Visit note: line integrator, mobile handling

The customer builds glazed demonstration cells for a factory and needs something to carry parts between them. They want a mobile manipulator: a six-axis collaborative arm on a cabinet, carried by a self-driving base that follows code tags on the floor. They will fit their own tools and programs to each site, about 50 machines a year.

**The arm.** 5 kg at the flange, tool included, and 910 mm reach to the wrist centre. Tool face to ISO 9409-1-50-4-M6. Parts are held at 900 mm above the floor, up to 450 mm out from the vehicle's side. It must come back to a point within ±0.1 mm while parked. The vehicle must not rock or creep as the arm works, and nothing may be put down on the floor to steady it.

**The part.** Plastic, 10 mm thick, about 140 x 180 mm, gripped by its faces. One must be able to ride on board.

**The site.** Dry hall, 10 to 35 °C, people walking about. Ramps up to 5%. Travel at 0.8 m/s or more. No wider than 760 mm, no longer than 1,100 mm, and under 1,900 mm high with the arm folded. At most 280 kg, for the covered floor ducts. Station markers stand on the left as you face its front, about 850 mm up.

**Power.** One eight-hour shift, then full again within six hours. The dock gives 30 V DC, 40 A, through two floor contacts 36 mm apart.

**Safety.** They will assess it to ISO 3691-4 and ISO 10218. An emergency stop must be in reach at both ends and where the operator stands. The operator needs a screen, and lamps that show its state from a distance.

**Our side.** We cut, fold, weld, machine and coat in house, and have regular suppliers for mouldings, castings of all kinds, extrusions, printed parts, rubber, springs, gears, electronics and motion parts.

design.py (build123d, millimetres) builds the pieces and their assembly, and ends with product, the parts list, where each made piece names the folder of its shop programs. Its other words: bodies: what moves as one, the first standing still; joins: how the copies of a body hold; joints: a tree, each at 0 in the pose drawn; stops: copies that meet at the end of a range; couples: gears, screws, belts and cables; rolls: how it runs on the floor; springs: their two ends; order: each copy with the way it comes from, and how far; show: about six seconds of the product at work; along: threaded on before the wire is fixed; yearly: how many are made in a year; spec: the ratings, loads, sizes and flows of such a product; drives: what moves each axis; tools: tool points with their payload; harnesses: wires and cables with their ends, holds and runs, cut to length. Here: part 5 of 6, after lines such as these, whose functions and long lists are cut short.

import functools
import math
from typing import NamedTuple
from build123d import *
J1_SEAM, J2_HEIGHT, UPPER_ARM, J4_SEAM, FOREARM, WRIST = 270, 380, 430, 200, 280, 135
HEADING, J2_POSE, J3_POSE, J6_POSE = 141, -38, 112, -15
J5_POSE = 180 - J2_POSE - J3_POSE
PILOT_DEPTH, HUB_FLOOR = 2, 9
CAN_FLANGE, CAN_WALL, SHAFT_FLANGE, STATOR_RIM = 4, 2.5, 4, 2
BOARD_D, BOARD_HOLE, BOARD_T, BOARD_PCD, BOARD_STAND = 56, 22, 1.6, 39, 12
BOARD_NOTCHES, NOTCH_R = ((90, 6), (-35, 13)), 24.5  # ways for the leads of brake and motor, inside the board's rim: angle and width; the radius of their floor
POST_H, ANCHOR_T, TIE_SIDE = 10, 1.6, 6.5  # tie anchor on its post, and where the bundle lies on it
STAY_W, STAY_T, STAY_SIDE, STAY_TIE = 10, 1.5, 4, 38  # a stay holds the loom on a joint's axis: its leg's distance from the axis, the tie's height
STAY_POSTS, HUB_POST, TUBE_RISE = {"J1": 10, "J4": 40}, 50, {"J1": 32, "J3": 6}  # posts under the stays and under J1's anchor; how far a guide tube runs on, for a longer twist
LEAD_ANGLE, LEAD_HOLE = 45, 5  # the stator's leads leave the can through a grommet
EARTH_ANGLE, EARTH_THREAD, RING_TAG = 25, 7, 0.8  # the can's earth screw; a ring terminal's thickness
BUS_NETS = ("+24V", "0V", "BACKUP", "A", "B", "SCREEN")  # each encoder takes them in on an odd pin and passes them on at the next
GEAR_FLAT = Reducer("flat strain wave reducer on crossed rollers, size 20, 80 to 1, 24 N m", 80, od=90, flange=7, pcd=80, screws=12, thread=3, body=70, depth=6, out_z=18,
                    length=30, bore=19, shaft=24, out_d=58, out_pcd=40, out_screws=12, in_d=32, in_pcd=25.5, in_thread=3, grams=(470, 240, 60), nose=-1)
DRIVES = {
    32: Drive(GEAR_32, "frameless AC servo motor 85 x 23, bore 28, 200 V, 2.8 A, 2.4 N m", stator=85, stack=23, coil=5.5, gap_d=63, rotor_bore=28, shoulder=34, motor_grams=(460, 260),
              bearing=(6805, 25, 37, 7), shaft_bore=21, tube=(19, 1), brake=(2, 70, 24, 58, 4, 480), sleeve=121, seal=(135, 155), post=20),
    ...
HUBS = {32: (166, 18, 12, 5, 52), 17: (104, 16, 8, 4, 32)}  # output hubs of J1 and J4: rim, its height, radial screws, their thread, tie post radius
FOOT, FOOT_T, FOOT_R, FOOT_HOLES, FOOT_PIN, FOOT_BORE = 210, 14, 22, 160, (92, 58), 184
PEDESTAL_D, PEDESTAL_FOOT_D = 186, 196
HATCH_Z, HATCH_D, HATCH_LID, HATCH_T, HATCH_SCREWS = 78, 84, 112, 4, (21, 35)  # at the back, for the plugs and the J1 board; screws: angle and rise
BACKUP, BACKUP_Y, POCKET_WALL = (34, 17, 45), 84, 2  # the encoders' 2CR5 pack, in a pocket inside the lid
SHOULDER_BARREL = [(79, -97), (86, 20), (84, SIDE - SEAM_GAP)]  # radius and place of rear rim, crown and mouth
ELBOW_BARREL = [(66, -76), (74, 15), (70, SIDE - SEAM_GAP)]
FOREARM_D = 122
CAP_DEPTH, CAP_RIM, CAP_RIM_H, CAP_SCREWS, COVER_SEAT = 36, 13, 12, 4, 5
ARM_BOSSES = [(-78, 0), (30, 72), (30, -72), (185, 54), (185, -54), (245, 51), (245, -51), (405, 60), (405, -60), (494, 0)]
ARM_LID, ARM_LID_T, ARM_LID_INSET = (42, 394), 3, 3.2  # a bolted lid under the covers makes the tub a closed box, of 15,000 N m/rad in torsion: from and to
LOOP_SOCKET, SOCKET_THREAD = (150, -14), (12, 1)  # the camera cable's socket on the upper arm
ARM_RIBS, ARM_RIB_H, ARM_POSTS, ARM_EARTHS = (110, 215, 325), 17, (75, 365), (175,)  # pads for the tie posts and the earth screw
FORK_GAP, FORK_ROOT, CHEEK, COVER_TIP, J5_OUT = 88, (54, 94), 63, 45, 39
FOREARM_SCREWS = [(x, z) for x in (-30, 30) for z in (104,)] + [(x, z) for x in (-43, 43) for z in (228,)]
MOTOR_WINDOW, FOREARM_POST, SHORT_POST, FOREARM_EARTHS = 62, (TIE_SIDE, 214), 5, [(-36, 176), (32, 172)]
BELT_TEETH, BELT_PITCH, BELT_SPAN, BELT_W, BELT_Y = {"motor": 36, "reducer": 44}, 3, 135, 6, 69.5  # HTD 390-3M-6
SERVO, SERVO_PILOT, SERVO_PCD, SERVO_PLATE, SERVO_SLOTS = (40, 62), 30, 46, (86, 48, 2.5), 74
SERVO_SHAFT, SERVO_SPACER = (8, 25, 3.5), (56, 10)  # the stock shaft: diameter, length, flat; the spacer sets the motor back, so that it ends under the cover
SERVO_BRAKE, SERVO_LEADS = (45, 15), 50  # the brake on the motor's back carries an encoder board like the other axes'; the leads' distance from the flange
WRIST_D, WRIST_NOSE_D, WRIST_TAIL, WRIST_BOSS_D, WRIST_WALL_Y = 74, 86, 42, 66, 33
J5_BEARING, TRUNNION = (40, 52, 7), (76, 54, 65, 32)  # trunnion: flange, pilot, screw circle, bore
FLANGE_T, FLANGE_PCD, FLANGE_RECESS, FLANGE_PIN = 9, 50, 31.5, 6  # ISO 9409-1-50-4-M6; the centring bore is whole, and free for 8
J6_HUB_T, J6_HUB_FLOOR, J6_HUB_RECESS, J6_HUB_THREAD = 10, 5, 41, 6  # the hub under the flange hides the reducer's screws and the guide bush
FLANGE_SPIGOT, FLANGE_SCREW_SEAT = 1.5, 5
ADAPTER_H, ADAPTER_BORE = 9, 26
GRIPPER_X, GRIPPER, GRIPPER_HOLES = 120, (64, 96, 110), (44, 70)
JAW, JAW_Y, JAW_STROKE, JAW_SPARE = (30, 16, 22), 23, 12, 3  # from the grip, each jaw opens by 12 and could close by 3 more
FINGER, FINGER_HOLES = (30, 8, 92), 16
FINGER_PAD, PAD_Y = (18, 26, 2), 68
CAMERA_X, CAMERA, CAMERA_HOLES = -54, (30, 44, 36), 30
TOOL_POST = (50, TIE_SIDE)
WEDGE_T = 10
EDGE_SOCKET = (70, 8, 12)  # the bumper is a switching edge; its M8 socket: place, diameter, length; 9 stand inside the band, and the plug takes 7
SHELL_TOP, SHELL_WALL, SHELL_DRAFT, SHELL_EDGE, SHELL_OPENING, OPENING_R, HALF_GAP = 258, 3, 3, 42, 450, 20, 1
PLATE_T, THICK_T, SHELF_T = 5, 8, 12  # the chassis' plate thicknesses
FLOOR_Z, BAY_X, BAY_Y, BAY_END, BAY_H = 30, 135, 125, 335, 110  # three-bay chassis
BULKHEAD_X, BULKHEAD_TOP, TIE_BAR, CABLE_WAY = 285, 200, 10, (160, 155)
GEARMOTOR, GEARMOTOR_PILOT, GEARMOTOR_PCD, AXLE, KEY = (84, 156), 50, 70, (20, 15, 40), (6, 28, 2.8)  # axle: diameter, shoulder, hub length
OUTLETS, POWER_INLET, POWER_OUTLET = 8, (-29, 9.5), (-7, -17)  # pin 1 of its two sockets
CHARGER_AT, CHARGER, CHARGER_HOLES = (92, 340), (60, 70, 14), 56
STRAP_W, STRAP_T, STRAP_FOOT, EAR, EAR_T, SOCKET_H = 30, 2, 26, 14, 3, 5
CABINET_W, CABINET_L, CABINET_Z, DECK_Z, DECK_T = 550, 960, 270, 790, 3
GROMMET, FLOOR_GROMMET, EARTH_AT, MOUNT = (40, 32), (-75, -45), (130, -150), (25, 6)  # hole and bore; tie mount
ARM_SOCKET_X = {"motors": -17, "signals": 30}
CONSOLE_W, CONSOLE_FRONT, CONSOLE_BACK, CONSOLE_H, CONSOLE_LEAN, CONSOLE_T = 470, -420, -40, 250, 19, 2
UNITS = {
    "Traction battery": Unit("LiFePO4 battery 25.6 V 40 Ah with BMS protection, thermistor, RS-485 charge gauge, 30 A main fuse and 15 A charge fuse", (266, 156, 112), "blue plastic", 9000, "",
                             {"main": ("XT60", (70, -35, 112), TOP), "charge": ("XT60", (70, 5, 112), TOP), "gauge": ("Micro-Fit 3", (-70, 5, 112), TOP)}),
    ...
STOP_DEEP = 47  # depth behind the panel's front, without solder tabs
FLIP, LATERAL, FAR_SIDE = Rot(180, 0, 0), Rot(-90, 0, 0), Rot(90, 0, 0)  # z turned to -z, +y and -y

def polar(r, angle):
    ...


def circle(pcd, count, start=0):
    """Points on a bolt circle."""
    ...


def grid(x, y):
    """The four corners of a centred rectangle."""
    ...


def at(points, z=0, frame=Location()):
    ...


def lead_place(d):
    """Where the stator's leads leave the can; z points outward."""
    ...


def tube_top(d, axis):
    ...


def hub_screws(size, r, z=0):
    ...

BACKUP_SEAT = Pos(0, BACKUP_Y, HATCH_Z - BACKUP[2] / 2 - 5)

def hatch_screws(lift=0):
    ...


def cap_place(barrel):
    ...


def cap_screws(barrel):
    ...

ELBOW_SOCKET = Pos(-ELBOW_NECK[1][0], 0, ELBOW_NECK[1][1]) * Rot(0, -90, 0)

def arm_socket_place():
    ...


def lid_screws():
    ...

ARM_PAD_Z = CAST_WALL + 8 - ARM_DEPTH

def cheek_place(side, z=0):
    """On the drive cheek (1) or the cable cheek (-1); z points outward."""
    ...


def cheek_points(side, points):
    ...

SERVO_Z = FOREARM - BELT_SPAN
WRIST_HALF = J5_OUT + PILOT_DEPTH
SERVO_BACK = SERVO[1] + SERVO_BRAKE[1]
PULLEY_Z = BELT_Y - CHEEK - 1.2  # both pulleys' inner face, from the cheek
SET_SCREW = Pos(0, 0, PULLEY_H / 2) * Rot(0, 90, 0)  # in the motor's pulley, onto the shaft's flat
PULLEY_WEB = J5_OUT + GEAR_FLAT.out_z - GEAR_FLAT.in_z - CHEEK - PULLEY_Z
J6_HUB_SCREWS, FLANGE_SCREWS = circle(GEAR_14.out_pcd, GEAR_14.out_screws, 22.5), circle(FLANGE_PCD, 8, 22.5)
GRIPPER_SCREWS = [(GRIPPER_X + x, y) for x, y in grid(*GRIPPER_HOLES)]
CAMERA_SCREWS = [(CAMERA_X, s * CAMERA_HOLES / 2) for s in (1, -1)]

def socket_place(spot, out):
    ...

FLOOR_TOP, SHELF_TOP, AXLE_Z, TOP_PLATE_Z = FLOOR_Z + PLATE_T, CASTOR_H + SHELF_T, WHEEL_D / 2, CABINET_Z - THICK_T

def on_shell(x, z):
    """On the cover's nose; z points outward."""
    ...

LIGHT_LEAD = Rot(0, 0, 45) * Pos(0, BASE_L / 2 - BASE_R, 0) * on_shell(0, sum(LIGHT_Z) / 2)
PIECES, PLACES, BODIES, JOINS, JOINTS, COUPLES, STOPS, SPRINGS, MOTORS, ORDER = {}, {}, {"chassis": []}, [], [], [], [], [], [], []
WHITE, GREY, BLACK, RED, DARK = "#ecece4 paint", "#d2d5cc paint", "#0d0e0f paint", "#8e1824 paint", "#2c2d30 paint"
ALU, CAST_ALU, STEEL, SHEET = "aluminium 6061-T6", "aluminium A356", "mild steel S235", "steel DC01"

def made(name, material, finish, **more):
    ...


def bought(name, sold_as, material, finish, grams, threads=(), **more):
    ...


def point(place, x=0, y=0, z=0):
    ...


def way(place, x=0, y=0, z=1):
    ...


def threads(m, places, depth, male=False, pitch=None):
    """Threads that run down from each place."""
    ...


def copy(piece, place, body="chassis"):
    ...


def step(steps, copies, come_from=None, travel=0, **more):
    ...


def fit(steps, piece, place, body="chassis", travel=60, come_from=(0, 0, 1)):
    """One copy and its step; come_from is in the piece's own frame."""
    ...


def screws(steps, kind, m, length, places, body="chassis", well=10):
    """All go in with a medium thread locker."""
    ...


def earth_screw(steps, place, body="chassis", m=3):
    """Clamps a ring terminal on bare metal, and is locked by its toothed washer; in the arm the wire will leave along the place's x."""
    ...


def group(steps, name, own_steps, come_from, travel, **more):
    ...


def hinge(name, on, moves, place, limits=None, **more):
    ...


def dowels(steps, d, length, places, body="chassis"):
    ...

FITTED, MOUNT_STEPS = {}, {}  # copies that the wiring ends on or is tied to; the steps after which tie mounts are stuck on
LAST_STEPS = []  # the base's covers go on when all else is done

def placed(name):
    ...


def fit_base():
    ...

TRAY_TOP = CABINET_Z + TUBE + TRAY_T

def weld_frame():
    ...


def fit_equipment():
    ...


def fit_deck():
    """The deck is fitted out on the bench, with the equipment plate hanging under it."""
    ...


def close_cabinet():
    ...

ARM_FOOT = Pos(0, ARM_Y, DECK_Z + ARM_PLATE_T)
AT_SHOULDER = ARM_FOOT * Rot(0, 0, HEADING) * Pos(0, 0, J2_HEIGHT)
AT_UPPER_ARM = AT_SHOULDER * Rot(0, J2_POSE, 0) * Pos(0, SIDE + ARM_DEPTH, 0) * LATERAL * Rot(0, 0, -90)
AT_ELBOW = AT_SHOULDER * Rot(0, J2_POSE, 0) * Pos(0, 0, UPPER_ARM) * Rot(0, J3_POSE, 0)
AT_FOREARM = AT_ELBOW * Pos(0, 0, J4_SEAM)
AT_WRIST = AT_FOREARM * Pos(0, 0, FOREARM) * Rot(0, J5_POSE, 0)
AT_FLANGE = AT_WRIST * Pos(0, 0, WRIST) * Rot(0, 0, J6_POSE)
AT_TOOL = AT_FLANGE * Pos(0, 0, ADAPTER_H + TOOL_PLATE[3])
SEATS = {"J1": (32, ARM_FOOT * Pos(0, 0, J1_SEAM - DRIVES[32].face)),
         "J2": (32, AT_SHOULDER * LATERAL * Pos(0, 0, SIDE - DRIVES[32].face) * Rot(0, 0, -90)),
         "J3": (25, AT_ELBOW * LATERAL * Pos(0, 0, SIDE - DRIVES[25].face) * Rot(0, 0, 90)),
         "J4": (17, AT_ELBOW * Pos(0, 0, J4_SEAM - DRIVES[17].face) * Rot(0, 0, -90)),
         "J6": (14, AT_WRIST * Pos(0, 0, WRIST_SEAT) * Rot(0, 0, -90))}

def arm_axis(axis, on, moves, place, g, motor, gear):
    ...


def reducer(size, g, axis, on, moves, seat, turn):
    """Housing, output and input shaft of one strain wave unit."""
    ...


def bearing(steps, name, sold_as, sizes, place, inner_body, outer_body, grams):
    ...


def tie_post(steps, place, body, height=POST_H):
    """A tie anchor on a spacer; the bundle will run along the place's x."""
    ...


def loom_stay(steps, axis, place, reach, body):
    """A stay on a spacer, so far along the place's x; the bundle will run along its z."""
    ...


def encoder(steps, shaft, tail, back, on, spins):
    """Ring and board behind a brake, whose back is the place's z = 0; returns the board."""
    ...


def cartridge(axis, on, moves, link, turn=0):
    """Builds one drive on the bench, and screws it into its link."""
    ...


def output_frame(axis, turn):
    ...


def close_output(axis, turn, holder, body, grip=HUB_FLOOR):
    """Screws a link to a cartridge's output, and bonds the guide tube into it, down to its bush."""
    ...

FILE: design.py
def output_hub(axis, turn, body, link, link_place, outside, link_foot=0):
    size = SEATS[axis][0]
    place = output_frame(axis, turn)
    close_output(axis, turn, fit(ORDER, made(f"{axis} output hub", ALU, "anodised aluminium"), place, body, 20), body)
    floor, reach = place * Pos(0, 0, HUB_FLOOR) * Rot(0, 0, -90), HUBS[size][4]
    FITTED[axis]["hub post"] = loom_stay(ORDER, axis, floor, reach, body) if axis == "J4" else tie_post(ORDER, floor * Pos(reach, 0, 0), body, HUB_POST)
    link = fit(ORDER, link, link_place, body, 100)
    screws(ORDER, "Countersunk", HUBS[size][3], 16, [link_place * p for p in hub_screws(size, outside / 2 - 0.5, link_foot)], body)
    return link


def camera_socket(place, body):
    piece = bought("Camera socket", "M12 panel socket, 4 poles, with solder cups", "brass", "nickel", 14, threads(SOCKET_THREAD[0], [Pos()], 8, True, SOCKET_THREAD[1]))
    fit(ORDER, piece, place, body, 20)


def wrist_drive():
    """J5: flat reducer in the drive cheek, wrist, trunnion in the other cheek, then the servo and its belt."""
    g, outer, far = GEAR_FLAT, AT_FOREARM * cheek_place(1, FOREARM), AT_FOREARM * cheek_place(-1, FOREARM)
    seat = AT_FOREARM * Pos(0, J5_OUT + g.out_z, FOREARM) * FAR_SIDE
    gear = step(ORDER, reducer("flat", g, "J5", "forearm", "wrist", seat, -J5_POSE), way(outer), 40)
    screws(ORDER, "Cap", 3, 12, at(circle(g.pcd, g.screws), 0, seat * FLIP), "forearm")
    wrist = copy(made("Wrist housing", CAST_ALU, WHITE), AT_WRIST, "wrist")
    step(ORDER, [wrist], path=[[2.5 * v for v in way(far)], [120 * v for v in way(AT_WRIST)]])
    screws(ORDER, "Cap", 3, 12, at(circle(g.out_pcd, g.out_screws), -WRIST_WALL_Y, AT_WRIST * FAR_SIDE), "wrist")
    bench = []
    trunnion = fit(bench, made("Trunnion", ALU, "aluminium"), far, "forearm")
    rings = bearing(bench, "Wrist bearing", "thin section bearing 40 x 52 x 7, radial, 3.4 kN", J5_BEARING, far * Pos(0, 0, WRIST_HALF - CHEEK - J5_BEARING[2]), "forearm", "wrist", 32)
    JOINS.extend([[rings[0], trunnion, "glue"], [rings[1], wrist, "glue"]])
    group(ORDER, "trunnion", bench, way(far), 40)
    screws(ORDER, "Button", 4, 10, at(circle(TRUNNION[2], 4, 45), 3, far), "forearm")
    face, bench, sold_as = AT_FOREARM * cheek_place(1, SERVO_Z), [], "AC servo motor 40 mm, 200 V 100 W, 0.32 N m, 6000 rpm, with two-wire 24 V brake, flying leads and a free rear shaft, without feedback"
    flange = face * Pos(0, 0, -SERVO_SPACER[1])
    servo = step(bench, [copy(bought("J5 servo case", sold_as, "aluminium", "black paint", 520, threads(4, at(circle(SERVO_PCD, 2, 45)), 9) + threads(3, at(circle(BOARD_PCD, 3), SERVO_BACK, FLIP), 7.5)), flange, "forearm"),
                         copy(bought("J5 servo shaft", sold_as, "steel C45", "bright steel", 43), flange, "J5 motor")])
    board = encoder(bench, servo[1], SERVO_SHAFT[0], flange * FLIP * Pos(0, 0, SERVO_BACK), "forearm", "J5 motor")
    fixing = screws(bench, "Cap", 3, 6, at(circle(BOARD_PCD, 3), BOARD_T, placed(board)), "forearm")[0]
    fit(bench, made("Servo spacer", ALU, "aluminium"), flange, "forearm", 30)
    fit(bench, made("Servo plate", "stainless steel 304", "stainless steel"), face, "forearm", 25)
    screws(bench, "Button", 4, 20, at(circle(SERVO_PCD, 2, 45), SERVO_PLATE[2], face), "forearm")
    pulley = bought("Motor pulley", "timing pulley HTD 3M, 36 teeth, 8 mm bore, tapped M3", "aluminium", "aluminium", 19, threads(3, [SET_SCREW * Pos(0, 0, 15)], 11))
    driver = fit(bench, pulley, face * Pos(0, 0, PULLEY_Z), "J5 motor", 15)
    screws(bench, "Set", 3, 10, [placed(driver) * SET_SCREW * Pos(0, 0, SERVO_SHAFT[2] + 10)], "J5 motor")
    group(ORDER, "J5 servo", bench, way(face), 120)
    screws(ORDER, "Button", 4, 10, at(circle(SERVO_SLOTS, 2), SERVO_PLATE[2], face), "forearm")
    driven = fit(ORDER, bought("Reducer pulley", "timing pulley HTD 3M, 44 teeth, hollow, for a size 20 input", "aluminium", "aluminium", 18), outer * Pos(0, 0, PULLEY_Z), "J5 rotor", 15)  # both pulleys are bored to order
    screws(ORDER, "Cap", 3, 8, at(circle(g.in_pcd, 6), PULLEY_Z + PULLEY_WEB + SHAFT_FLANGE, outer), "J5 rotor")
    belt = copy(bought("Timing belt", "timing belt HTD 3M, 6 wide, 390 long", "rubber CR", "black rubber", 6), AT_FOREARM * Pos(0, BELT_Y, SERVO_Z) * LATERAL, "forearm")
    step(ORDER, [belt], in_place="wound")  # an endless belt, laid on with the servo slid forward
    arm_axis("J5", "forearm", "wrist", outer, g, servo, gear)
    hinge("J5 motor", "forearm", "J5 motor", face)
    COUPLES.append({"follows": "J5 motor", "drive": "J5 rotor", "between": [driver, driven], "belt": belt})
    FITTED["J5"] = {"servo": servo[0], "brake": servo[0], "board": board, "fixing": fixing, "post": tie_post(ORDER, AT_FOREARM * cheek_points(-1, [FOREARM_POST])[0] * Rot(0, 0, -90), "forearm", SHORT_POST)}
    FITTED["J4"]["link earth"], FITTED["J5"]["earth"] = (earth_screw(ORDER, AT_FOREARM * place * Rot(0, 0, -90), "forearm") for place in cheek_points(-1, FOREARM_EARTHS))
    return wrist


def fit_arm():
    pedestal = step(ORDER, [copy(made("Pedestal", CAST_ALU, WHITE), ARM_FOOT)])[0]
    cartridge("J1", "chassis", "shoulder", pedestal, HEADING)
    shoulder = output_hub("J1", HEADING, "shoulder", made("Shoulder housing", CAST_ALU, WHITE), AT_SHOULDER, PEDESTAL_D, J1_SEAM - J2_HEIGHT)
    cartridge("J2", "shoulder", "upper arm", shoulder, J2_POSE)
    arm = fit(ORDER, made("Upper arm", CAST_ALU, WHITE), AT_UPPER_ARM, "upper arm", 30)
    close_output("J2", J2_POSE, arm, "upper arm")
    FITTED["arm posts"] = [tie_post(ORDER, AT_UPPER_ARM * Pos(x, 0, ARM_PAD_Z), "upper arm") for x in ARM_POSTS]
    FITTED["J2"]["link earth"] = earth_screw(ORDER, AT_UPPER_ARM * Pos(ARM_EARTHS[0], 0, ARM_PAD_Z) * Rot(0, 0, 180), "upper arm")
    camera_socket(AT_UPPER_ARM * arm_socket_place(), "upper arm")
    start = len(ORDER)  # the elbow gets both its drives on the bench
    elbow = step(ORDER, [copy(made("Elbow housing", CAST_ALU, WHITE), AT_ELBOW, "elbow")])[0]
    camera_socket(AT_ELBOW * ELBOW_SOCKET, "elbow")
    cartridge("J3", "elbow", "upper arm", elbow, -J3_POSE)
    JOINTS[-2].update(on="upper arm", moves="elbow")  # here the housing moves and the output stands
    COUPLES[-1]["ratio"] *= -1
    cartridge("J4", "elbow", "forearm", elbow)
    bench, ORDER[start:] = ORDER[start:], []
    group(ORDER, "elbow", bench, way(AT_UPPER_ARM, z=-1), 30)
    close_output("J3", -J3_POSE, arm, "upper arm")
    output_hub("J4", 90, "forearm", made("Forearm", CAST_ALU, WHITE), AT_FOREARM, FOREARM_D)
    cartridge("J6", "wrist", "tool", wrist_drive(), J6_POSE + 22.5)
    hub = fit(ORDER, made("J6 output hub", "stainless steel 303", "stainless steel"), AT_FLANGE * Pos(0, 0, -FLANGE_T - J6_HUB_T), "tool", 20)
    close_output("J6", J6_POSE + 22.5, hub, "tool", J6_HUB_FLOOR)
    flange = fit(ORDER, made("Tool flange", "stainless steel 303", "stainless steel"), AT_FLANGE * Pos(0, 0, -FLANGE_T), "tool", 20)
    screws(ORDER, "Cap", 3, 10, at(FLANGE_SCREWS, FLANGE_SCREW_SEAT, placed(flange)), "tool")
    return flange


def fit_tool(flange):
    plate_at, bench = AT_FLANGE * Pos(0, 0, ADAPTER_H), []
    JOINS.append([dowels(ORDER, FLANGE_PIN, 26, [AT_FLANGE * Pos(FLANGE_PCD / 2, 0, -FLANGE_T)], "tool")[0], flange, "press"])
    fit(ORDER, made("Tool adapter", ALU, "anodised aluminium"), AT_FLANGE, "tool", 30)
    fit(bench, made("Tool plate", ALU, "anodised aluminium"), plate_at, "tool")
    sold_as, place = "parallel gripper with servo motor, 24 V 0.6 A, IO-Link, 30 mm stroke, 140 N, self-locking", AT_TOOL * Pos(GRIPPER_X, 0, 0)
    body = copy(bought("Gripper body", sold_as, "aluminium", DARK, 850, threads(6, at(grid(*GRIPPER_HOLES), 0, FLIP), 12)), place, "tool")
    jaw = bought("Gripper jaw", sold_as, "steel C45", "blackened steel", 60)
    sides = {name: place * Rot(0, 0, turn) * Pos(0, JAW_Y, GRIPPER[2]) for name, turn in (("left jaw", 0), ("right jaw", 180))}
    jaws = step(bench, [body] + [copy(jaw, p, name) for name, p in sides.items()], way(place), 20)[1:]
    screws(bench, "Cap", 6, 16, [p * FLIP for p in at(GRIPPER_SCREWS, 0, plate_at)], "tool")
    camera = fit(bench, bought("Wrist camera", "code and marker camera with ring light, 24 V 3 W, single-pair Ethernet with power over the pair", "aluminium", "grey paint", 110, threads(3, at([(0, y) for _, y in CAMERA_SCREWS], 0, FLIP), 6)),
                 AT_TOOL * Pos(CAMERA_X, 0, 0), "tool", 20)
    screws(bench, "Cap", 3, 12, [p * FLIP for p in at(CAMERA_SCREWS, 0, plate_at)], "tool")
    FITTED["tool"] = {"gripper": body, "camera": camera, "post": tie_post(bench, AT_TOOL * Pos(*TOOL_POST), "tool")}
    group(ORDER, "tool", bench, way(AT_TOOL), 30)
    screws(ORDER, "Cap", 6, 25, at(circle(FLANGE_PCD, 4, 45), 0, AT_TOOL), "tool")
    for (name, p), jaw in zip(sides.items(), jaws):
        inner = p * Pos(0, -JAW[1] / 2, JAW[2] / 2 + 1) * FAR_SIDE
        bench = []
        finger = fit(bench, made("Finger", ALU, "black anodised aluminium"), inner, name)
        JOINS.append([fit(bench, made("Finger pad", "rubber NBR", "black rubber"), inner * Pos(0, PAD_Y, FINGER[1]), name, 10), finger, "glue"])
        group(ORDER, f"{name} finger", bench, way(inner, 0, 1, 0), 30)
        screws(ORDER, "Cap", 4, 20, [s * FLIP for s in at(circle(FINGER_HOLES, 2), 3 - JAW[1], inner)], name)
        JOINTS.append({"name": name, "type": "slide", "on": "tool", "moves": name, "at": point(p), "axis": way(p, 0, 1, 0), "range": [-JAW_SPARE, JAW_STROKE]})
        MOTORS.append({"joint": name, "by": [body, jaw], "rated": 70, "peak": 140, "speed": 50, "brake": True})  # one motor moves both jaws, and its worm holds them
        STOPS.extend({"joint": name, "at": travel, "between": [jaw, body]} for travel in (-JAW_SPARE, JAW_STROKE))
    fit(ORDER, bought("Carried part", "workpiece from the line", "ABS", "#f0f0ea plastic", 120, prop=True), AT_TOOL * Pos(0, WEDGE_T / 2, 0) * FAR_SIDE, "tool", 130, (1, 0, 0))

def close_arm():
    bench = []
    lid = fit(bench, made("Pedestal lid", "PA12", WHITE), ARM_FOOT)
    pack = bought("Backup battery", "primary lithium pack 2CR5, 6 V 1.5 Ah, with PTC thermistor protection and a JST PH 2 socket", "ABS", "black plastic", 40)
    JOINS.append([fit(bench, pack, ARM_FOOT * BACKUP_SEAT, travel=40), lid, "rests"])
    group(ORDER, "pedestal lid", bench, [0, 1, 0], 60)
    screws(ORDER, "Button", 3, 8, [ARM_FOOT * place for place in hatch_screws(HATCH_T - 1)])
    for name, barrel, place, body in (("Shoulder cap", SHOULDER_BARREL, AT_SHOULDER, "shoulder"), ("Elbow cap", ELBOW_BARREL, AT_ELBOW, "elbow")):
        fit(ORDER, made(name, "PA12", WHITE), place * cap_place(barrel), body, 40)
        screws(ORDER, "Cap", 3, 10, at(cap_screws(barrel), COVER_SEAT, place * cap_place(barrel)), body)
    fit(ORDER, made("Upper arm lid", "aluminium 5052-H32", "aluminium"), AT_UPPER_ARM, "upper arm", 30)
    screws(ORDER, "Cap", 5, 12, at(lid_screws(), ARM_LID_T, AT_UPPER_ARM), "upper arm")
    for name in ("Lower arm cover", "Upper arm cover"):
        fit(ORDER, made(name, "PA12", WHITE), AT_UPPER_ARM, "upper arm", 30)
    screws(ORDER, "Cap", 4, 12, at(ARM_BOSSES, COVER_SEAT, AT_UPPER_ARM), "upper arm", 40)
    for place in (AT_FOREARM, AT_FOREARM * Rot(0, 0, 180)):
        fit(ORDER, made("Forearm cover", "PA12", WHITE), place, "forearm", 30, (0, 1, 0))
        screws(ORDER, "Cap", 3, 12, [place * p * Pos(0, 0, COVER_SEAT) for p in cheek_points(1, FOREARM_SCREWS)], "forearm")


def mount_arm():
    """The arm is built and wired on its own stand, then lowered onto the deck."""
    start = len(ORDER)
    fit_tool(fit_arm())
    close_arm()
    bench, ORDER[start:] = ORDER[start:], []
    group(ORDER, "arm", bench, [0, 0, 1], 80)
    for x, y in grid(FOOT_HOLES, FOOT_HOLES):
        step(ORDER, screws([], "Cap", 8, 30, [ARM_FOOT * Pos(x, y, FOOT_T)]), path=[[0, 0, 40], [math.copysign(30, x), 0, 0], [0, CABINET_L / 2, 0]])


fit_base()
weld_frame()
fit_equipment()
fit_deck()
mount_arm()
close_cabinet()
ORDER += LAST_STEPS

# ================================================================ wiring
HARNESSES = []


def end(on, by, place, **more):
    """A plug or wire end that leaves along the place's z."""
    return {"on": on, "by": by, "at": point(place), "out": way(place), "row": way(place, 1, 0, 0), **more}


def inline(by, place, mates, **more):
    """One half of a plug pair between two harnesses; its wires leave along the place's z."""
    return {"by": by, "at": point(place), "out": way(place), "row": way(place, 1, 0, 0), "mates": mates, **more}


def tie(on, place, **more):
    """A cable tie; the bundle runs along the place's x."""
    return {"tie": on, "at": point(place), "along": way(place, 1, 0, 0), **more}


def anchored(post):
    anchor, screw = post
    return tie(anchor, placed(anchor) * (Pos(0, 0, STAY_TIE) * Rot(0, -90, 0) if "stay" in anchor else Pos(0, -TIE_SIDE, ANCHOR_T + 2.8)), after=screw)


def mounted(on, place, bundle=6):
    """Sticks a tie mount on a copy; the bundle runs along the place's x."""
    mount = copy(bought("Tie mount", "self-adhesive cable tie mount 25 x 25", "PA6", "white plastic", 1.6), place)
    JOINS.append([mount, on, "glue"])
    steps, before = MOUNT_STEPS.get(on, MOUNT_STEPS["chassis"])
    steps.insert(steps.index(before) + 1, {"put": [mount], "from": way(place), "travel": 30})
    return tie(mount, place * Pos(0, 0, MOUNT[1] + bundle / 2))


def plug(name, socket, **more):
    by, spot, out = UNITS[name.rpartition("-")[0]].sockets[socket]
    return end(name, by, placed(name) * socket_place(spot, out) * Pos(0, 0, SOCKET_H), **more)


def terminals(name, depth, spread, **more):
    """Ferrules in the screw terminals behind a button."""
    back = placed(name) * Pos(0, 0, -depth) * FLIP
    return end(name, "ferrule", back, pins={str(k): point(back, x, y) for k, (y, x) in enumerate(spread, 1)}, **more)


def lead(place, *points):
    return [point(place, *p) for p in points]


def harness(name, after, ends, runs, holds=None, **conductors):
    """Writes the harness's cut lengths into its runs, one after each end or hold but the last."""
    lengths, cut = iter(CUT_LENGTHS.get(name, ())), []
    for run in runs:
        run = run if isinstance(run, dict) else {"via": run}
        cut.append({**run, "via": [item for stop in run["via"][:-1] for item in ((stop, next(lengths, 0)) if isinstance(stop, str) else (stop,))] + run["via"][-1:]})
    HARNESSES.append({"name": name, "after": after, "ends": ends, "holds": holds or {}, "runs": cut, **conductors})


def sleeved(*via):
    return {"via": list(via), "cover": "braid"}


def twisted(*via):
    return {"via": list(via), "cover": "twisted"}


def axes(first, last=6):
    return [f"J{k}" for k in range(first, last + 1)]


def phases(first, last=6):
    return [f"{axis} {phase}" for axis in axes(first, last) for phase in "UVW"]


def brakes(first):
    return [f"{axis} BRAKE" for axis in axes(first)]


def pinout(name, nets):
    return {net: (name, k) for k, net in enumerate(nets, 1) if net}


def arm_wire(net, first):
    """Size, colour and current of a wire that feeds the axes from the first on. All are 600 V PTFE."""
    axis, _, kind = net.rpartition(" ")
    encoders = ENCODER_AMPS * len(axes(first))
    if kind in "UVW":
        size, colour, amps = AXIS_WIRES[axis][0], COLOURS["UVW".index(kind)], AXIS_WIRES[axis][1]
    elif kind == "BRAKE":
        size, colour, amps = 26, "yellow", AXIS_WIRES[axis][2]
    else:
        size, colour, amps = {"PE": (18, "green-yellow", 0), "+24V": (26, "red", encoders), "0V": (22, "blue", encoders + sum(AXIS_WIRES[a][2] for a in axes(first))), "BACKUP": (26, "violet", 0.01),
                              "L+": (26, "orange", 0.6), "L-": (26, "blue", 0.6), "CQ": (26, "white", 0.02)}[kind]
    return [f"AWG{size} PTFE 600 V {colour}", round(amps, 2)]


def pair(nets, source, sink, kind="2x0.08 screened twisted pair robot cable", d=1.8):
    cores = [[net, str(source[net][1]), str(sink[net][1]), colour, amps] for net, colour, amps in zip(nets, ("white", "green", "drain"), PAIRS[nets])]
    return {"kind": kind, "d": d, "from": source[nets[0]][0], "to": sink[nets[0]][0], "cores": cores}


def earth_ring(screw, **more):
    return end(screw, "ring M3", placed(screw) * Pos(0, 0, -RING_TAG) * Rot(0, 90, 180), **more)


def brake_leads(axis, diameter, after):
    board, r = FITTED[axis]["board"], diameter / 2 - 2
    coil = end(FITTED[axis]["brake"], "lead", placed(board) * Pos(0, r, -BOARD_STAND), pitch=1.2)
    harness(f"{axis} brake", after, {"coil": coil, "board": {"board": board, "ref": "J2"}}, [["coil", *lead(placed(board), (0, max(r, NOTCH_R + 2), 1), (3, 25, 15)), "board"]],
            wires=[[net, f"board.{k}", f"coil.{k}", "AWG26 PTFE yellow", AXIS_WIRES[axis][2]] for k, net in enumerate(("BRAKE", "0V"), 1)])


class Loom:
    """One drive's wiring, from plug pair to plug pair. Each net runs from where it was last given to the next end that takes it."""

    def __init__(self, axis):
        self.axis, self.first, self.given = axis, int(axis[1]), {}
        self.ends, self.holds, self.runs, self.wires, self.cables = {}, {axis: anchored(FITTED[axis]["post"])}, [], [], []

    def give(self, name, plug_end, nets):
        self.ends[name] = plug_end
        self.given.update(pinout(name, nets))

    def take(self, name, plug_end, nets):
        self.ends[name], taken = plug_end, pinout(name, nets)
        self.cables += [pair(cores, self.given, taken) for cores in PAIRS if cores[0] in taken]
        on_board = {f"{name[:2]} BRAKE": f"{name[:2]} BRAKE>BRAKE"}
        self.wires += [[on_board.get(net, net), "%s.%d" % self.given[net], "%s.%d" % pin, *arm_wire(net, self.first)] for net, pin in taken.items() if not any(net in cores for cores in PAIRS)]

    def earth(self, name, screw, **more):
        """The earth wire goes on from each ring that it reaches, crimped in the same barrel, so no screw lies in its way."""
        ring = earth_ring(screw, **more)
        if "PE" in self.given:
            self.take(name, ring, ["PE"])
        self.give(name, ring, ["PE"])

    def link_earth(self, name):
        screw = FITTED[self.axis]["link earth"]
        self.earth(name, screw, after=screw)

    def encoder(self, axis, plug_end):
        self.take(f"{axis} bus", plug_end, [pin for net in BUS_NETS for pin in (net, None)] + [f"{axis} BRAKE"])
        self.give(f"{axis} bus", plug_end, [pin for net in BUS_NETS for pin in (None, net)])
        self.first += 1

    def drive(self):
        """The stator's leads, the can's earth and the encoder's plug. The leads are pinned into the power plug once they are through their grommet, and pass the board's rim at the angle of its notch."""
        (size, seat), axis, parts = SEATS[self.axis], self.axis, FITTED[self.axis]
        d, board = DRIVES[size], placed(parts["board"])
        winding, high = seat * lead_place(d) * Pos(0, 0, -CAN_WALL - STATOR_RIM), BOARD_T + d.post + ANCHOR_T + 2.8
        self.take(f"{axis} motor", end(parts["stator"], "lead", winding, pins={str(k): point(winding, *p) for k, p in enumerate(circle(1.4, 3), 1)}), phases(self.first, self.first))
        self.ends[self.given[f"{axis} U"][0]]["fitted_in_place"] = True
        self.earth(f"{axis} earth", parts["earth"])
        self.encoder(axis, {"board": parts["board"], "ref": "J1"})
        clear, notch = max(d.can_r + 2.5, NOTCH_R + 2), BOARD_NOTCHES[1][0]
        self.runs += [[axis, *lead(board, *([(-13, -3, 28)] if axis == "J1" else [(0, -11, max(high, 21)), (-13, -6, max(high, 24))])), f"{axis} bus"],
                      [axis, *lead(board, (*polar(clear, notch - 6), 3), (*polar(clear + 1, -LEAD_ANGLE), -BOARD_STAND - d.brake[2])), f"{axis} motor"],
                      [axis, point(board, *polar(clear, notch + 7), 1), f"{axis} earth"]]
        brake_leads(axis, d.brake[1], parts["post"][1])

    def parting(self, place, side, **more):
        """This loom's half of the plug pairs at a parting: the inboard (0) or the outboard one (1)."""
        looms, body, after, plugs = PARTINGS[place]
        for name, (by, spot, nets) in plugs.items():
            half = inline(by, spot if side else spot * FLIP, f"{looms[1 - side]} loom.{place} {name}", body=body, after=after, **more)
            (self.give if side else self.take)(f"{place} {name}", half, nets)
        return [f"{place} {name}" for name in plugs]

    def close(self, *runs):
        harness(f"{self.axis} loom", FITTED[self.axis]["post"][1], self.ends, self.runs + list(runs), self.holds, wires=self.wires, cables=self.cables)


def through(axis):
    """Both mouths of a guide tube, the board's first."""
    size, seat = SEATS[axis]
    return [point(seat, z=DRIVES[size].board_back), point(seat, z=tube_top(DRIVES[size], axis))]


def breakout(place, spot, along):
    return {"at": point(place, *spot), "along": way(place, *along)}


def camera_lead(k, loom, body, after, place, *points):
    """From a camera socket to the plug pair that joins it to a loom; returns the loom's half."""
    socket = f"Camera socket-{k}"
    ends = {"socket": end(socket, "solder", placed(socket) * Pos(0, 0, -8) * FLIP, pitch=2), "plug": inline("DF11 2x2", place, f"{loom} loom.camera", body=body, after=after)}
    harness(f"Camera lead {k}", socket, ends, [["plug", *points, "socket"]], cables=[pair(CAMERA_PAIR, pinout("plug", CAMERA_PAIR), pinout("socket", CAMERA_PAIR))])
    return inline("DF11 2x2", place * FLIP, f"Camera lead {k}.plug", body=body, after=after)


def wire_pedestal():
    loom, foot, pack = Loom("J1"), placed("Arm socket-1"), "Backup battery-1"
    for name, by, nets in (("motors", "Micro-Fit 2x10", phases(1) + ["PE"]), ("signals", "Micro-Fit 2x9", [net for net in BUS_NETS if net != "BACKUP"] + [*brakes(1), *GRIPPER_NETS, *CAMERA_PAIR])):
        loom.give(name, end("Arm socket-1", by, foot * Pos(ARM_SOCKET_X[name], 0, 14) * Rot(0, 0, 90), after="@arm"), nets)
    loom.give("backup", end(pack, "JST PH 2", placed(pack) * Pos(0, -BACKUP[1] / 2, BACKUP[2] - 5) * FAR_SIDE, after="@pedestal lid"), ["BACKUP"])
    loom.wires.append(["0V", "backup.2", "J1 bus.14", "AWG26 PTFE 600 V blue", 0.01])
    loom.drive()
    loom.holds.update(hub=anchored(FITTED["J1"]["hub post"]), fork=breakout(AT_SHOULDER, (-3, -80, -48), (0, -1, 1)))
    loom.close(["motors", point(foot, -9, 0, 38), "J1"], ["signals", point(foot, 16, 0, 38), "J1"], ["backup", *lead(foot, (-10, 50, 85), (-25, 55, 50), (-5, 28, 30)), "J1"],
               ["J1", *through("J1"), point(AT_SHOULDER, -3, -20, -57), "hub"], sleeved("hub", "fork"), *[["fork", name] for name in loom.parting("shoulder", 0, fitted_in_place=True)])


def wire_upper_arm():
    loom = Loom("J2")
    inlets = [[name, point(AT_SHOULDER, x, -96, 48), "J2"] for name, x in zip(loom.parting("shoulder", 1), (-20, 25))]
    loom.drive()
    loom.holds["post"] = anchored(FITTED["arm posts"][0])
    loom.link_earth("arm earth")
    loom.take("camera", camera_lead(1, "J2", "upper arm", "Camera socket-1", AT_UPPER_ARM * Pos(128, 22, -12) * OUTBOARD, point(AT_UPPER_ARM, 156, 5, -22)), CAMERA_PAIR)
    loom.close(*inlets, ["J2", *through("J2"), point(AT_UPPER_ARM, 25, -3, -16), "post"], ["post", point(AT_UPPER_ARM, 120, -4, -17), "arm earth"], ["post", "camera"],
               *[["post", point(AT_UPPER_ARM, 120, -6, -12), name] for name in loom.parting("arm", 0)])
    loom = Loom("J3")
    inlets = [[name, point(AT_UPPER_ARM, 320, -6, -12), "post"] for name in loom.parting("arm", 1)]
    loom.drive()
    loom.holds["post"] = {**anchored(FITTED["arm posts"][1]), "after": "@J3 guide"}
    loom.close(*inlets, ["post", point(AT_UPPER_ARM, UPPER_ARM - 22, -3, -14), *through("J3")[::-1], "J3"],
               *[["J3", point(AT_ELBOW, x, -82, -41), name] for name, x in zip(loom.parting("elbow", 0), (-22, 16))])


def wire_servo():
    """J5's leads end in a plug under the forearm's cover, and its earth lead on a screw beside it; returns the loom's half."""
    parts, place = FITTED["J5"], AT_FOREARM * Pos(21, -71, 158) * Rot(0, 0, 90)
    board, notch, meeting = placed(parts["board"]), BOARD_NOTCHES[1][0], {"body": "forearm", "after": parts["earth"]}
    outlet = board * Pos(SERVO[0] / 2, -8, SERVO_LEADS - SERVO_BACK - BOARD_STAND) * Rot(0, 90, 90)
    ends = {"motor": end(parts["servo"], "lead", outlet, pitch=1.5), "plug": inline("Micro-Fit 3", place, "J4 loom.J5 motor", **meeting), "earth": earth_ring(parts["earth"], after=parts["earth"])}
    runs = [["motor", point(board, *polar(NOTCH_R + 2.5, notch), 1), "fork"], ["fork", *lead(AT_FOREARM, (30, -72, 160), (26, -73, 178)), "plug"], ["fork", "earth"]]
    harness("J5 motor", parts["fixing"], ends, runs, {"fork": breakout(AT_FOREARM, (23, -58, 136), (0, -1, 0.5))},
            wires=[[net, pin, f"motor.{k}", *arm_wire(net, 5)] for k, (net, pin) in enumerate(zip(phases(5, 5) + ["PE"], ("plug.1", "plug.2", "plug.3", "earth.1")), 1)])
    brake_leads("J5", SERVO_BRAKE[0], parts["fixing"])
    return inline("Micro-Fit 3", place * FLIP, "J5 motor.plug", fitted_in_place=True, **meeting)


def wire_forearm():
    loom = Loom("J4")
    inlets = [[name, point(AT_ELBOW, x, -60, 40), "J4"] for name, x in zip(loom.parting("elbow", 1), (-15, 20))]
    loom.give("camera", camera_lead(2, "J4", "elbow", "@J4 cartridge", AT_ELBOW * Pos(0, -92, 24) * Rot(0, -90, 0), *lead(AT_ELBOW, (-27, -72, 34), (-25, -42, 58), (-32, -20, 85))), CAMERA_PAIR)
    loom.drive()
    loom.link_earth("forearm earth")
    loom.take("J5 motor", wire_servo(), phases(5, 5))
    loom.encoder("J5", {"board": FITTED["J5"]["board"], "ref": "J1", "after": FITTED["J5"]["earth"], "fitted_in_place": True})
    loom.holds.update(hub=anchored(FITTED["J4"]["hub post"]), window=breakout(AT_FOREARM, (0, -61, SERVO_Z - 19), (0, -1, 1)))
    loom.close(*inlets, ["camera", *lead(AT_ELBOW, (25, -76, 34), (12, -50, 47)), "J4"], ["J4", *through("J4"), "hub"], sleeved("hub", *lead(AT_FOREARM, (0, -15, 100), (0, -42, 108)), "window"),
               ["window", point(AT_FOREARM, -14, -68, SERVO_Z - 4), "J5 bus"], *[["window", name] for name in ("forearm earth", "J5 motor", *loom.parting("wrist", 0, fitted_in_place=True))])


def wire_wrist():
    loom, tool = Loom("J6"), FITTED["tool"]
    inlets = [[name, "cheek"] for name in loom.parting("wrist", 1)]
    loom.drive()
    loom.take("gripper", end(tool["gripper"], "M8 4", placed(tool["gripper"]) * Pos(-GRIPPER[0] / 2 - 6, 0, 60) * Rot(0, -90, 90), exit=way(AT_TOOL, z=-1), after="@tool", fitted_in_place=True, keyed="angled"),
              [GRIPPER_NETS[0], None, *GRIPPER_NETS[1:]])  # both M8 plugs are of the screw-terminal kind, which comes off for threading
    strip = placed(FITTED["J6"]["post"][0]) * Pos(7, -TIE_SIDE, ANCHOR_T + 2.8)  # the camera pair's screen ends with the last motor wires; only loose wires twist with J6
    loom.take("strip", {"by": "strip", "at": point(strip), "along": way(strip, 1, 0, 0), "body": "wrist"}, CAMERA_PAIR)
    loom.ends["camera"] = end(tool["camera"], "M8 4", placed(tool["camera"]) * Pos(CAMERA[0] / 2 + 3, 0, 28) * Rot(0, 90, 0), after="@tool", fitted_in_place=True, keyed="D-coded")
    loom.wires += [[net, f"strip.{k}", f"camera.{k}", f"AWG26 PTFE {colour}", amps] for k, (net, colour, amps) in enumerate(zip(CAMERA_PAIR, ("yellow", "green", "black"), PAIRS[CAMERA_PAIR]), 1)]
    loom.holds.update(cheek={**anchored(FITTED["J5"]["post"]), "after": "@J6 cartridge"}, tool=anchored(tool["post"]))
    loom.close(*inlets, ["cheek", *lead(AT_FOREARM, (14, -71, FOREARM - 22), (11, -69, FOREARM), (0, -45, FOREARM)), "strip", "J6"], twisted("J6", *through("J6"), point(AT_TOOL, 6, 0, 2), "tool"),
               sleeved("tool", "gripper"), twisted("tool", *lead(AT_TOOL, (70, -8, 20), (50, -24, 26), (15, -6, 28)), "camera"))


def wire_arm():
    """Each drive comes with its own loom, which is tied on both sides of its joint and lies loose where it twists. The looms plug together under the covers."""
    wire_pedestal()
    wire_upper_arm()
    wire_forearm()
    wire_wrist()
    plugs = {name: end(f"Camera socket-{k}", "M12 4", placed(f"Camera socket-{k}") * Pos(0, 0, 8) * Rot(0, 0, 90), exit=way(placed(f"Camera socket-{k}"), s, 0, 0)) for name, k, s in (("arm", 1, 1), ("elbow", 2, -1))}
    harness("Camera loop", "Elbow cap-1", plugs, [["elbow", *lead(AT_ELBOW, (-105, -5, 0), (-70, -10, -95), (30, 0, -135)), point(AT_UPPER_ARM, 290, -135, -60), "arm"]],
            cables=[pair(CAMERA_PAIR, pinout("arm", CAMERA_PAIR), pinout("elbow", CAMERA_PAIR), "2x0.34 screened twisted pair robot cable", 7)])


def outlet(k, sink, amps):
    """Both wires from one of a power board's fused outlets."""
    return [[f"24V_{k}", f"outlets.{k}", f"{sink}.1", "AWG22 red", amps], ["0V", f"outlets.{k + OUTLETS}", f"{sink}.2", "AWG22 blue", amps]]


def signals(colour, *links, amps=0.05):
    return [[net, a, b, f"AWG22 {colour}", amps] for net, a, b in links]


def data_cable(name, source, first, sink, onto, cores=("A", "B")):
    """A screened twisted pair, or two, with the drain wire last; first and onto are its first pins at both ends."""
    nets = zip([*cores, "SCREEN"], [*("white", "green", "red", "blue")[:len(cores)], "drain"])
    return {"kind": f"{len(cores)}x0.14 screened twisted pair robot cable", "d": {2: 3.2, 4: 4}[len(cores)], "from": source, "to": sink,
            "cores": [[f"{name} {net}", str(first + k), str(onto + k), colour, 0.1 * (net != "SCREEN")] for k, (net, colour) in enumerate(nets)]}


def wire_base():
    x, z = CABLE_WAY
    shelf = {(i, j): f"Castor shelf-{k}" for k, (i, j) in enumerate(((-1, -1), (1, -1), (1, 1), (-1, 1)), 1)}
    last = "Safety scanner-1"

    def on_shelf(x, y, turn=90):
        return mounted(shelf[math.copysign(1, x), math.copysign(1, y)], Pos(x, y, SHELF_TOP) * Rot(0, 0, turn), 8)

    def supply(name, source, sink, *via, size=12, amps=17, holds=None):
        harness(name, last, {"source": source, "load": sink}, [sleeved("source", *via, "load")], holds,
                wires=[[f"{name} {pole}", f"source.{n}", f"load.{n}", f"AWG{size} silicone {colour}", amps] for n, pole, colour in ((1, "+", "red"), (2, "-", "black"))])

    supply("Traction", plug("Traction battery-1", "main"), plug("Base isolator-1", "in", keyed="male housing"), [90, 195, 205], [135, 250, 180], [x + 3, 250, 135], "rear", [x + 4, BAY_Y, z - 9], [x + 14, 0, z - 3], [x + 4, -BAY_Y, z - 9], "front",
           [x + 5, -245, 150], [175, -268, 212], amps=19, holds={"rear": on_shelf(x + 5, 200), "front": on_shelf(x + 5, -200)})
    supply("Driver supply", plug("Base isolator-1", "out"), plug("Wheel driver-1", "power"), [160, -312, 212], [110, -240, 160])
    harness("Base supply", last, {"isolator": plug("Base isolator-1", "aux"), "inlet": {"board": "Power board-1", "ref": "J1"}},
            [sleeved("isolator", [210, -335, 195], [240, -290, 135], "shelf", [225, -175, 140], [x + 6, -BAY_Y, z + 6], [x + 8, 70, z + 6], [135, 110, 118], "wall", [-5, 108, 100], "inlet")],
            {"shelf": on_shelf(240, -235), "wall": mounted("Bulkhead-2", Pos(75, BAY_Y, 104) * FAR_SIDE)}, wires=[["+24V", "isolator.1", "inlet.1", "AWG18 red", 2.2], ["0V", "isolator.2", "inlet.2", "AWG18 blue", 2.2]])
    for k, (side, s) in enumerate((("right", 1), ("left", -1)), 1):
        motor, cores = f"Gear motor case-{k}", [(phase, "AWG16 silicone", 7) for phase in "UVW"] + [(net, "AWG24 flex", 0.4) for net in ("BRAKE+", "BRAKE-")]
        ends = {"motor": end(motor, "lead", placed(motor) * Pos(0, GEARMOTOR[0] / 2 + 4, -95) * LATERAL, pitch=2), "driver": plug("Wheel driver-1", side, keyed=f"{side} key"),
                "encoder": plug("Wheel driver-1", f"{side} encoder", keyed=f"{side} key")}
        runs = [sleeved("motor", [s * 113, -7, 155], [s * 116, -42, 172], [s * 120, -105, 115], "wall", [s * 35, -110, 125], [45 + s * 15, -140, 160], "driver"), ["wall", [s * 32, -108, 130], [48 + s * 12, -150, 175], "encoder"]]
        harness(f"{side} motor".capitalize(), last, ends, runs, {"wall": mounted("Bulkhead-1", Pos(s * 78, -BAY_Y, 100) * LATERAL, 9)},
                wires=[[net, f"driver.{n}", f"motor.{n}", f"{size} {colour}", amps] for n, ((net, size, amps), colour) in enumerate(zip(cores, COLOURS), 1)],
                cables=[data_cable("ENCODER", "encoder", 1, "motor", len(cores) + 1, ("DATA+", "DATA-", "+5V", "0V"))])
    harness("Breaker release", last, {"isolator": plug("Base isolator-1", "release"), "breaker": plug("Battery breaker-1", "release", after="@shelf")},
            [sleeved("isolator", [125, -290, 175], [20, -175, 205], "bar", [-60, -110, 215], *through_floor(9, 6), [-40, -50, 455], "breaker")], {"bar": tie("Bulkhead-1", Pos(-20, -BAY_Y - PLATE_T / 2, BULKHEAD_TOP + 2.5))},
            wires=signals("red", ("HOLD", "isolator.1", "breaker.1")) + signals("blue", ("0V", "isolator.2", "breaker.2")))
    supply("Charging", end("Charge contacts-1", "lead", Pos(*CHARGER_AT, FLOOR_Z), pitch=5.5), plug("Charge regulator-1", "in"), "side", [145, 316, 200], [205, 319, 225], size=10, amps=35,
           holds={"side": mounted("Bay side-3", Pos(BAY_X, 315, 115) * Rot(0, -90, 0), 12)})
    supply("Traction charge", plug("Charge regulator-1", "traction"), plug("Traction battery-1", "charge", keyed="male housing"), [205, 275, 208], [100, 228, 200], size=16, amps=10)
    supply("Arm charge", plug("Charge regulator-1", "arm", keyed="black housing"), plug("Battery breaker-1", "charge", after="@shelf"), [205, 246, 205], [168, 215, 190], [x, BAY_Y, z + 7], [125, 85, 180], "bar", [-25, 75, 215],
           *through_floor(8, -5), [-45, -75, 470], amps=25, holds={"bar": tie("Bulkhead-2", Pos(50, BAY_Y - 5, BULKHEAD_TOP - TIE_BAR / 2))})
    ends = {"outlets": {"board": "Power board-1", "ref": "J2"}, "computer": plug("Navigation computer-1", "io"), "driver": plug("Wheel driver-1", "ctl"), "camera": plug("Floor camera-1", "io"),
            "pack": plug("Traction battery-1", "gauge"), **{name: inline(by, place * FLIP, f"Controls.{name}", after="@deck") for name, (by, place) in LINKS.items()}}
    holds = {"mid": mounted("Bulkhead-2", Pos(-75, BAY_Y, 104) * FAR_SIDE, 9)}
    runs = [sleeved("mid", [-10, 95, 108], "outlets"), sleeved("mid", [-15, 90, 135], [0, 25, 190], "camera"), sleeved("mid", [-118, 80, 150], *through_floor(-6, -7), "link"),
            sleeved("mid", [-112, 85, 160], *through_floor(-9, 4), "vehicle"), ["rear left", [-150, 245, 165], [-100, 225, 200], "pack"],
            sleeved("front left", [-145, -250, 155], [-65, -230, 160], "computer"), sleeved("front left", [-145, -262, 158], [10, -250, 150], "driver")]
    wires = [*outlet(1, "computer", 1), *outlet(2, "camera", 0.25), *signals("blue", ("0V", "outlets.13", "link.11"))]
    for n in (1, 2):
        wires += signals("orange", (f"STO {n}", f"link.{8 + n}", f"driver.{6 + n}"), (f"SS1 {n}", f"vehicle.{n}", f"driver.{8 + n}"))
    cables = [data_cable("CAM", "computer", 3, "camera", 3), data_cable("CAN", "computer", 6, "driver", 1, "HL"), data_cable("CAN", "driver", 4, "vehicle", 7, "HL"), data_cable("GAUGE", "computer", 13, "pack", 1)]
    for k, (name, s) in enumerate((("front", -1), ("rear", 1))):
        near, low, fork, scanner, edge, cover = (f"{name} {part}" for part in ("left", "floor", "fork", "scanner", "edge", "cover"))
        edge_x = -s * EDGE_SOCKET[0]
        holds.update({near: on_shelf(-x - 5, s * 200), low: mounted("Chassis floor-1", Pos(edge_x, s * 334, FLOOR_TOP) * Rot(0, 0, 90), 4), fork: {"at": [-100, s * 305, 178], "along": [1, 0, 0]}})
        ends.update({scanner: plug(f"Safety scanner-{k + 1}", "io", after=f"Band-{k + 1}", keyed="label and length"), cover: wire_cover(k, name, s),
                     edge: end(f"Bumper-{k + 1}", "M8 3", placed(f"Bumper-{k + 1}") * Pos(EDGE_SOCKET[0], 0, EDGE_SOCKET[2]), after=f"Bumper-{k + 1}")})
        runs += [sleeved("mid", [-120, 95, 125], [-x, 60 + 25 * s, z + 4], [-x, s * BAY_Y, z], near, [-150, s * 280, 160], fork, [-20, s * 345, 180], scanner), sleeved(near, [-185, s * 164, 124], cover),
                 sleeved(fork, [edge_x - 10, s * 305, 140], [edge_x, s * 302, 65], low, edge)]
        for n in (1, 2):
            number = 2 * k + n
            wires += signals("red", (f"24V_{4 + number}", f"outlets.{4 + number}", f"{cover}.{3 + 2 * n}")) + signals("grey", (f"BLINK {number}", f"computer.{8 + number}", f"{cover}.{4 + 2 * n}"))
            wires += signals("violet", (f"OSSD {number}", f"{scanner}.{2 + n}", f"link.{number}")) + signals("brown", (f"EDGE {number}", f"{edge}.{2 * n - 1}", f"link.{11 + number}"))
            wires += signals("white", (f"FIELD {number}", f"vehicle.{2 + number}", f"{scanner}.{4 + n}"))
        wires += outlet(3 + k, scanner, 0.25) + signals("green", (f"WARN {k + 1}", f"{scanner}.7", f"computer.{16 + k}"))
        wires += signals("yellow", (f"STOP {k + 1}b", f"link.{5 + 2 * k}", f"front cover.{1 + 2 * k}"), (f"STOP {k + 1}c", f"front cover.{2 + 2 * k}", f"rear cover.{1 + 2 * k}"), (f"STOP {k + 1}d", f"rear cover.{2 + 2 * k}", f"link.{6 + 2 * k}"))
    harness("Base signals", last, ends, runs, holds, wires=wires, cables=cables)


def wire_cover(k, name, s):
    """A cover's stop button and lights are wired on the bench. Its lead is long enough to plug in from the side, with the cover 220 out; returns the chassis' half of the plug pair."""
    cover, title, coupling = f"Base cover-{k + 1}", f"{name.capitalize()} cover", Pos(-240, s * 160, SHELF_TOP + 10) * Rot(0, -90, 90)
    holds = {f"tie {n}": mounted(cover, placed(cover) * on_shell(-s * x, 190) * Pos(0, 0, -SHELL_WALL) * FLIP) for n, x in enumerate((-210, -70, 70, 210), 1)}
    ends = {"plug": inline("Micro-Fit 2x4", coupling, f"Base signals.{name} cover", after=f"@{name} cover"), "stop": terminals(f"Stop button contacts-{k + 1}", STOP_DEEP, STOP_TERMINALS)}
    runs = [sleeved("plug", [-278, s * 162, 160], [-262, s * 180, 228], [-250, s * 255, 225], [-265, s * 290, 140], [-270, s * 345, 175], *holds),
            sleeved("tie 1" if s < 0 else "tie 3", [s * 150, s * 350, 180], [s * 175, s * 312, 145], "stop")]
    wires = signals("yellow", *[(f"STOP {channel}{'bcd'[k + n]}", f"plug.{2 * channel - 1 + n}", f"stop.{2 * channel - 1 + n}") for channel in (1, 2) for n in (0, 1)])
    for n, hold in enumerate(("tie 4", "tie 1")[::-s], 1):
        number, light = 2 * k + n, f"light {n}"
        ends[light] = end(f"Corner light-{number}", "JST XH 2", placed(f"Corner light-{number}") * LIGHT_LEAD * FLIP)
        runs.append(twisted(hold, light))
        wires += signals("red", (f"24V_{4 + number}", f"plug.{3 + 2 * n}", f"{light}.1")) + signals("grey", (f"BLINK {number}", f"plug.{4 + 2 * n}", f"{light}.2"))
    harness(title, f"Stop button contacts-{k + 1}", ends, runs, holds, wires=wires)
    return inline("Micro-Fit 2x4", coupling * FLIP, f"{title}.plug", after=f"@{name} cover")


def through_floor(dx, dy):
    return [[FLOOR_GROMMET[0] + dx, FLOOR_GROMMET[1] + dy, TRAY_TOP + dz] for dz in (-40, 20)]


def wire_console():
    """Wired on the bench through its open foot; its plug drops through the deck as it is set down. Returns the cabinet's half."""
    coupling = Pos(-185, -362, DECK_Z - 45)
    ends = {"plug": inline("Micro-Fit 2x10", coupling, "Controls.console", after="@deck"), "screen": end("Touchscreen-1", "pluggable 3.81 2", SCREEN_BACK * Pos(-80, 40, 0)),
            "stop": terminals("Stop button contacts-3", STOP_DEEP, STOP_TERMINALS), **{name.split()[0].lower(): terminals(f"{name} body-1", 36, grid(9, 9)) for name in ("Start button", "Axis selector")},
            **{name.split()[0].lower(): terminals(f"{name} body-1", 36, circle(9, 2)) for name in ("Reset button", "Mode switch", "Release button")}}
    holds = {"side": mounted("Console side-2", Pos(CONSOLE_T - CONSOLE_W / 2, -290, DECK_Z + 60) * Rot(0, 90, 0), 10), "roof": mounted("Console hood-1", Pos(-150, -190, DECK_Z + CONSOLE_H - CONSOLE_T) * FLIP * Rot(0, 0, 90))}
    runs = [sleeved("plug", [-192, -350, DECK_Z], "side"), sleeved("side", [-205, -255, 990], "roof"), sleeved("roof", "release"), sleeved("roof", "axis"),
            *[sleeved("side", [-205, -268, z], [x, -250, z], name) for name, x, z in (("screen", -30, 885), ("stop", -115, 880), ("reset", -170, 880), ("start", -170, 905), ("mode", -120, 935))]]
    wires = [[net, f"plug.{n}", f"{name}.{[pin[0] for pin in CONSOLE_PINS[:n]].count(name)}", f"AWG22 {colour}", 0.4 if name == "screen" else 0.05] for n, (name, colour, net) in enumerate(CONSOLE_PINS, 1)]
    harness("Console", FITTED["console"], ends, runs, holds, wires=wires)
    return inline("Micro-Fit 2x10", coupling * FLIP, "Console.plug")


def wire_column(name, nets, y, coupling, *points):
    """A column's leads are threaded through the deck as it is put on, and then get their plug. Returns the cabinet's half."""
    body, by = f"{name} body-1", f"JST SM {len(nets)}"
    ends = {"column": end(body, "lead", placed(body) * Pos(0, y, 14) * FLIP), "plug": inline(by, coupling, f"Controls.{name.lower()}", after="@deck", fitted_in_place=True)}
    harness(name, body, ends, [sleeved("column", *points, "plug")], wires=[[net, f"plug.{n}", f"column.{n}", f"AWG24 {colour}", 0.05] for n, (net, colour) in enumerate(zip(nets, COLOURS), 1)])
    return inline(by, coupling * FLIP, f"{name}.plug")
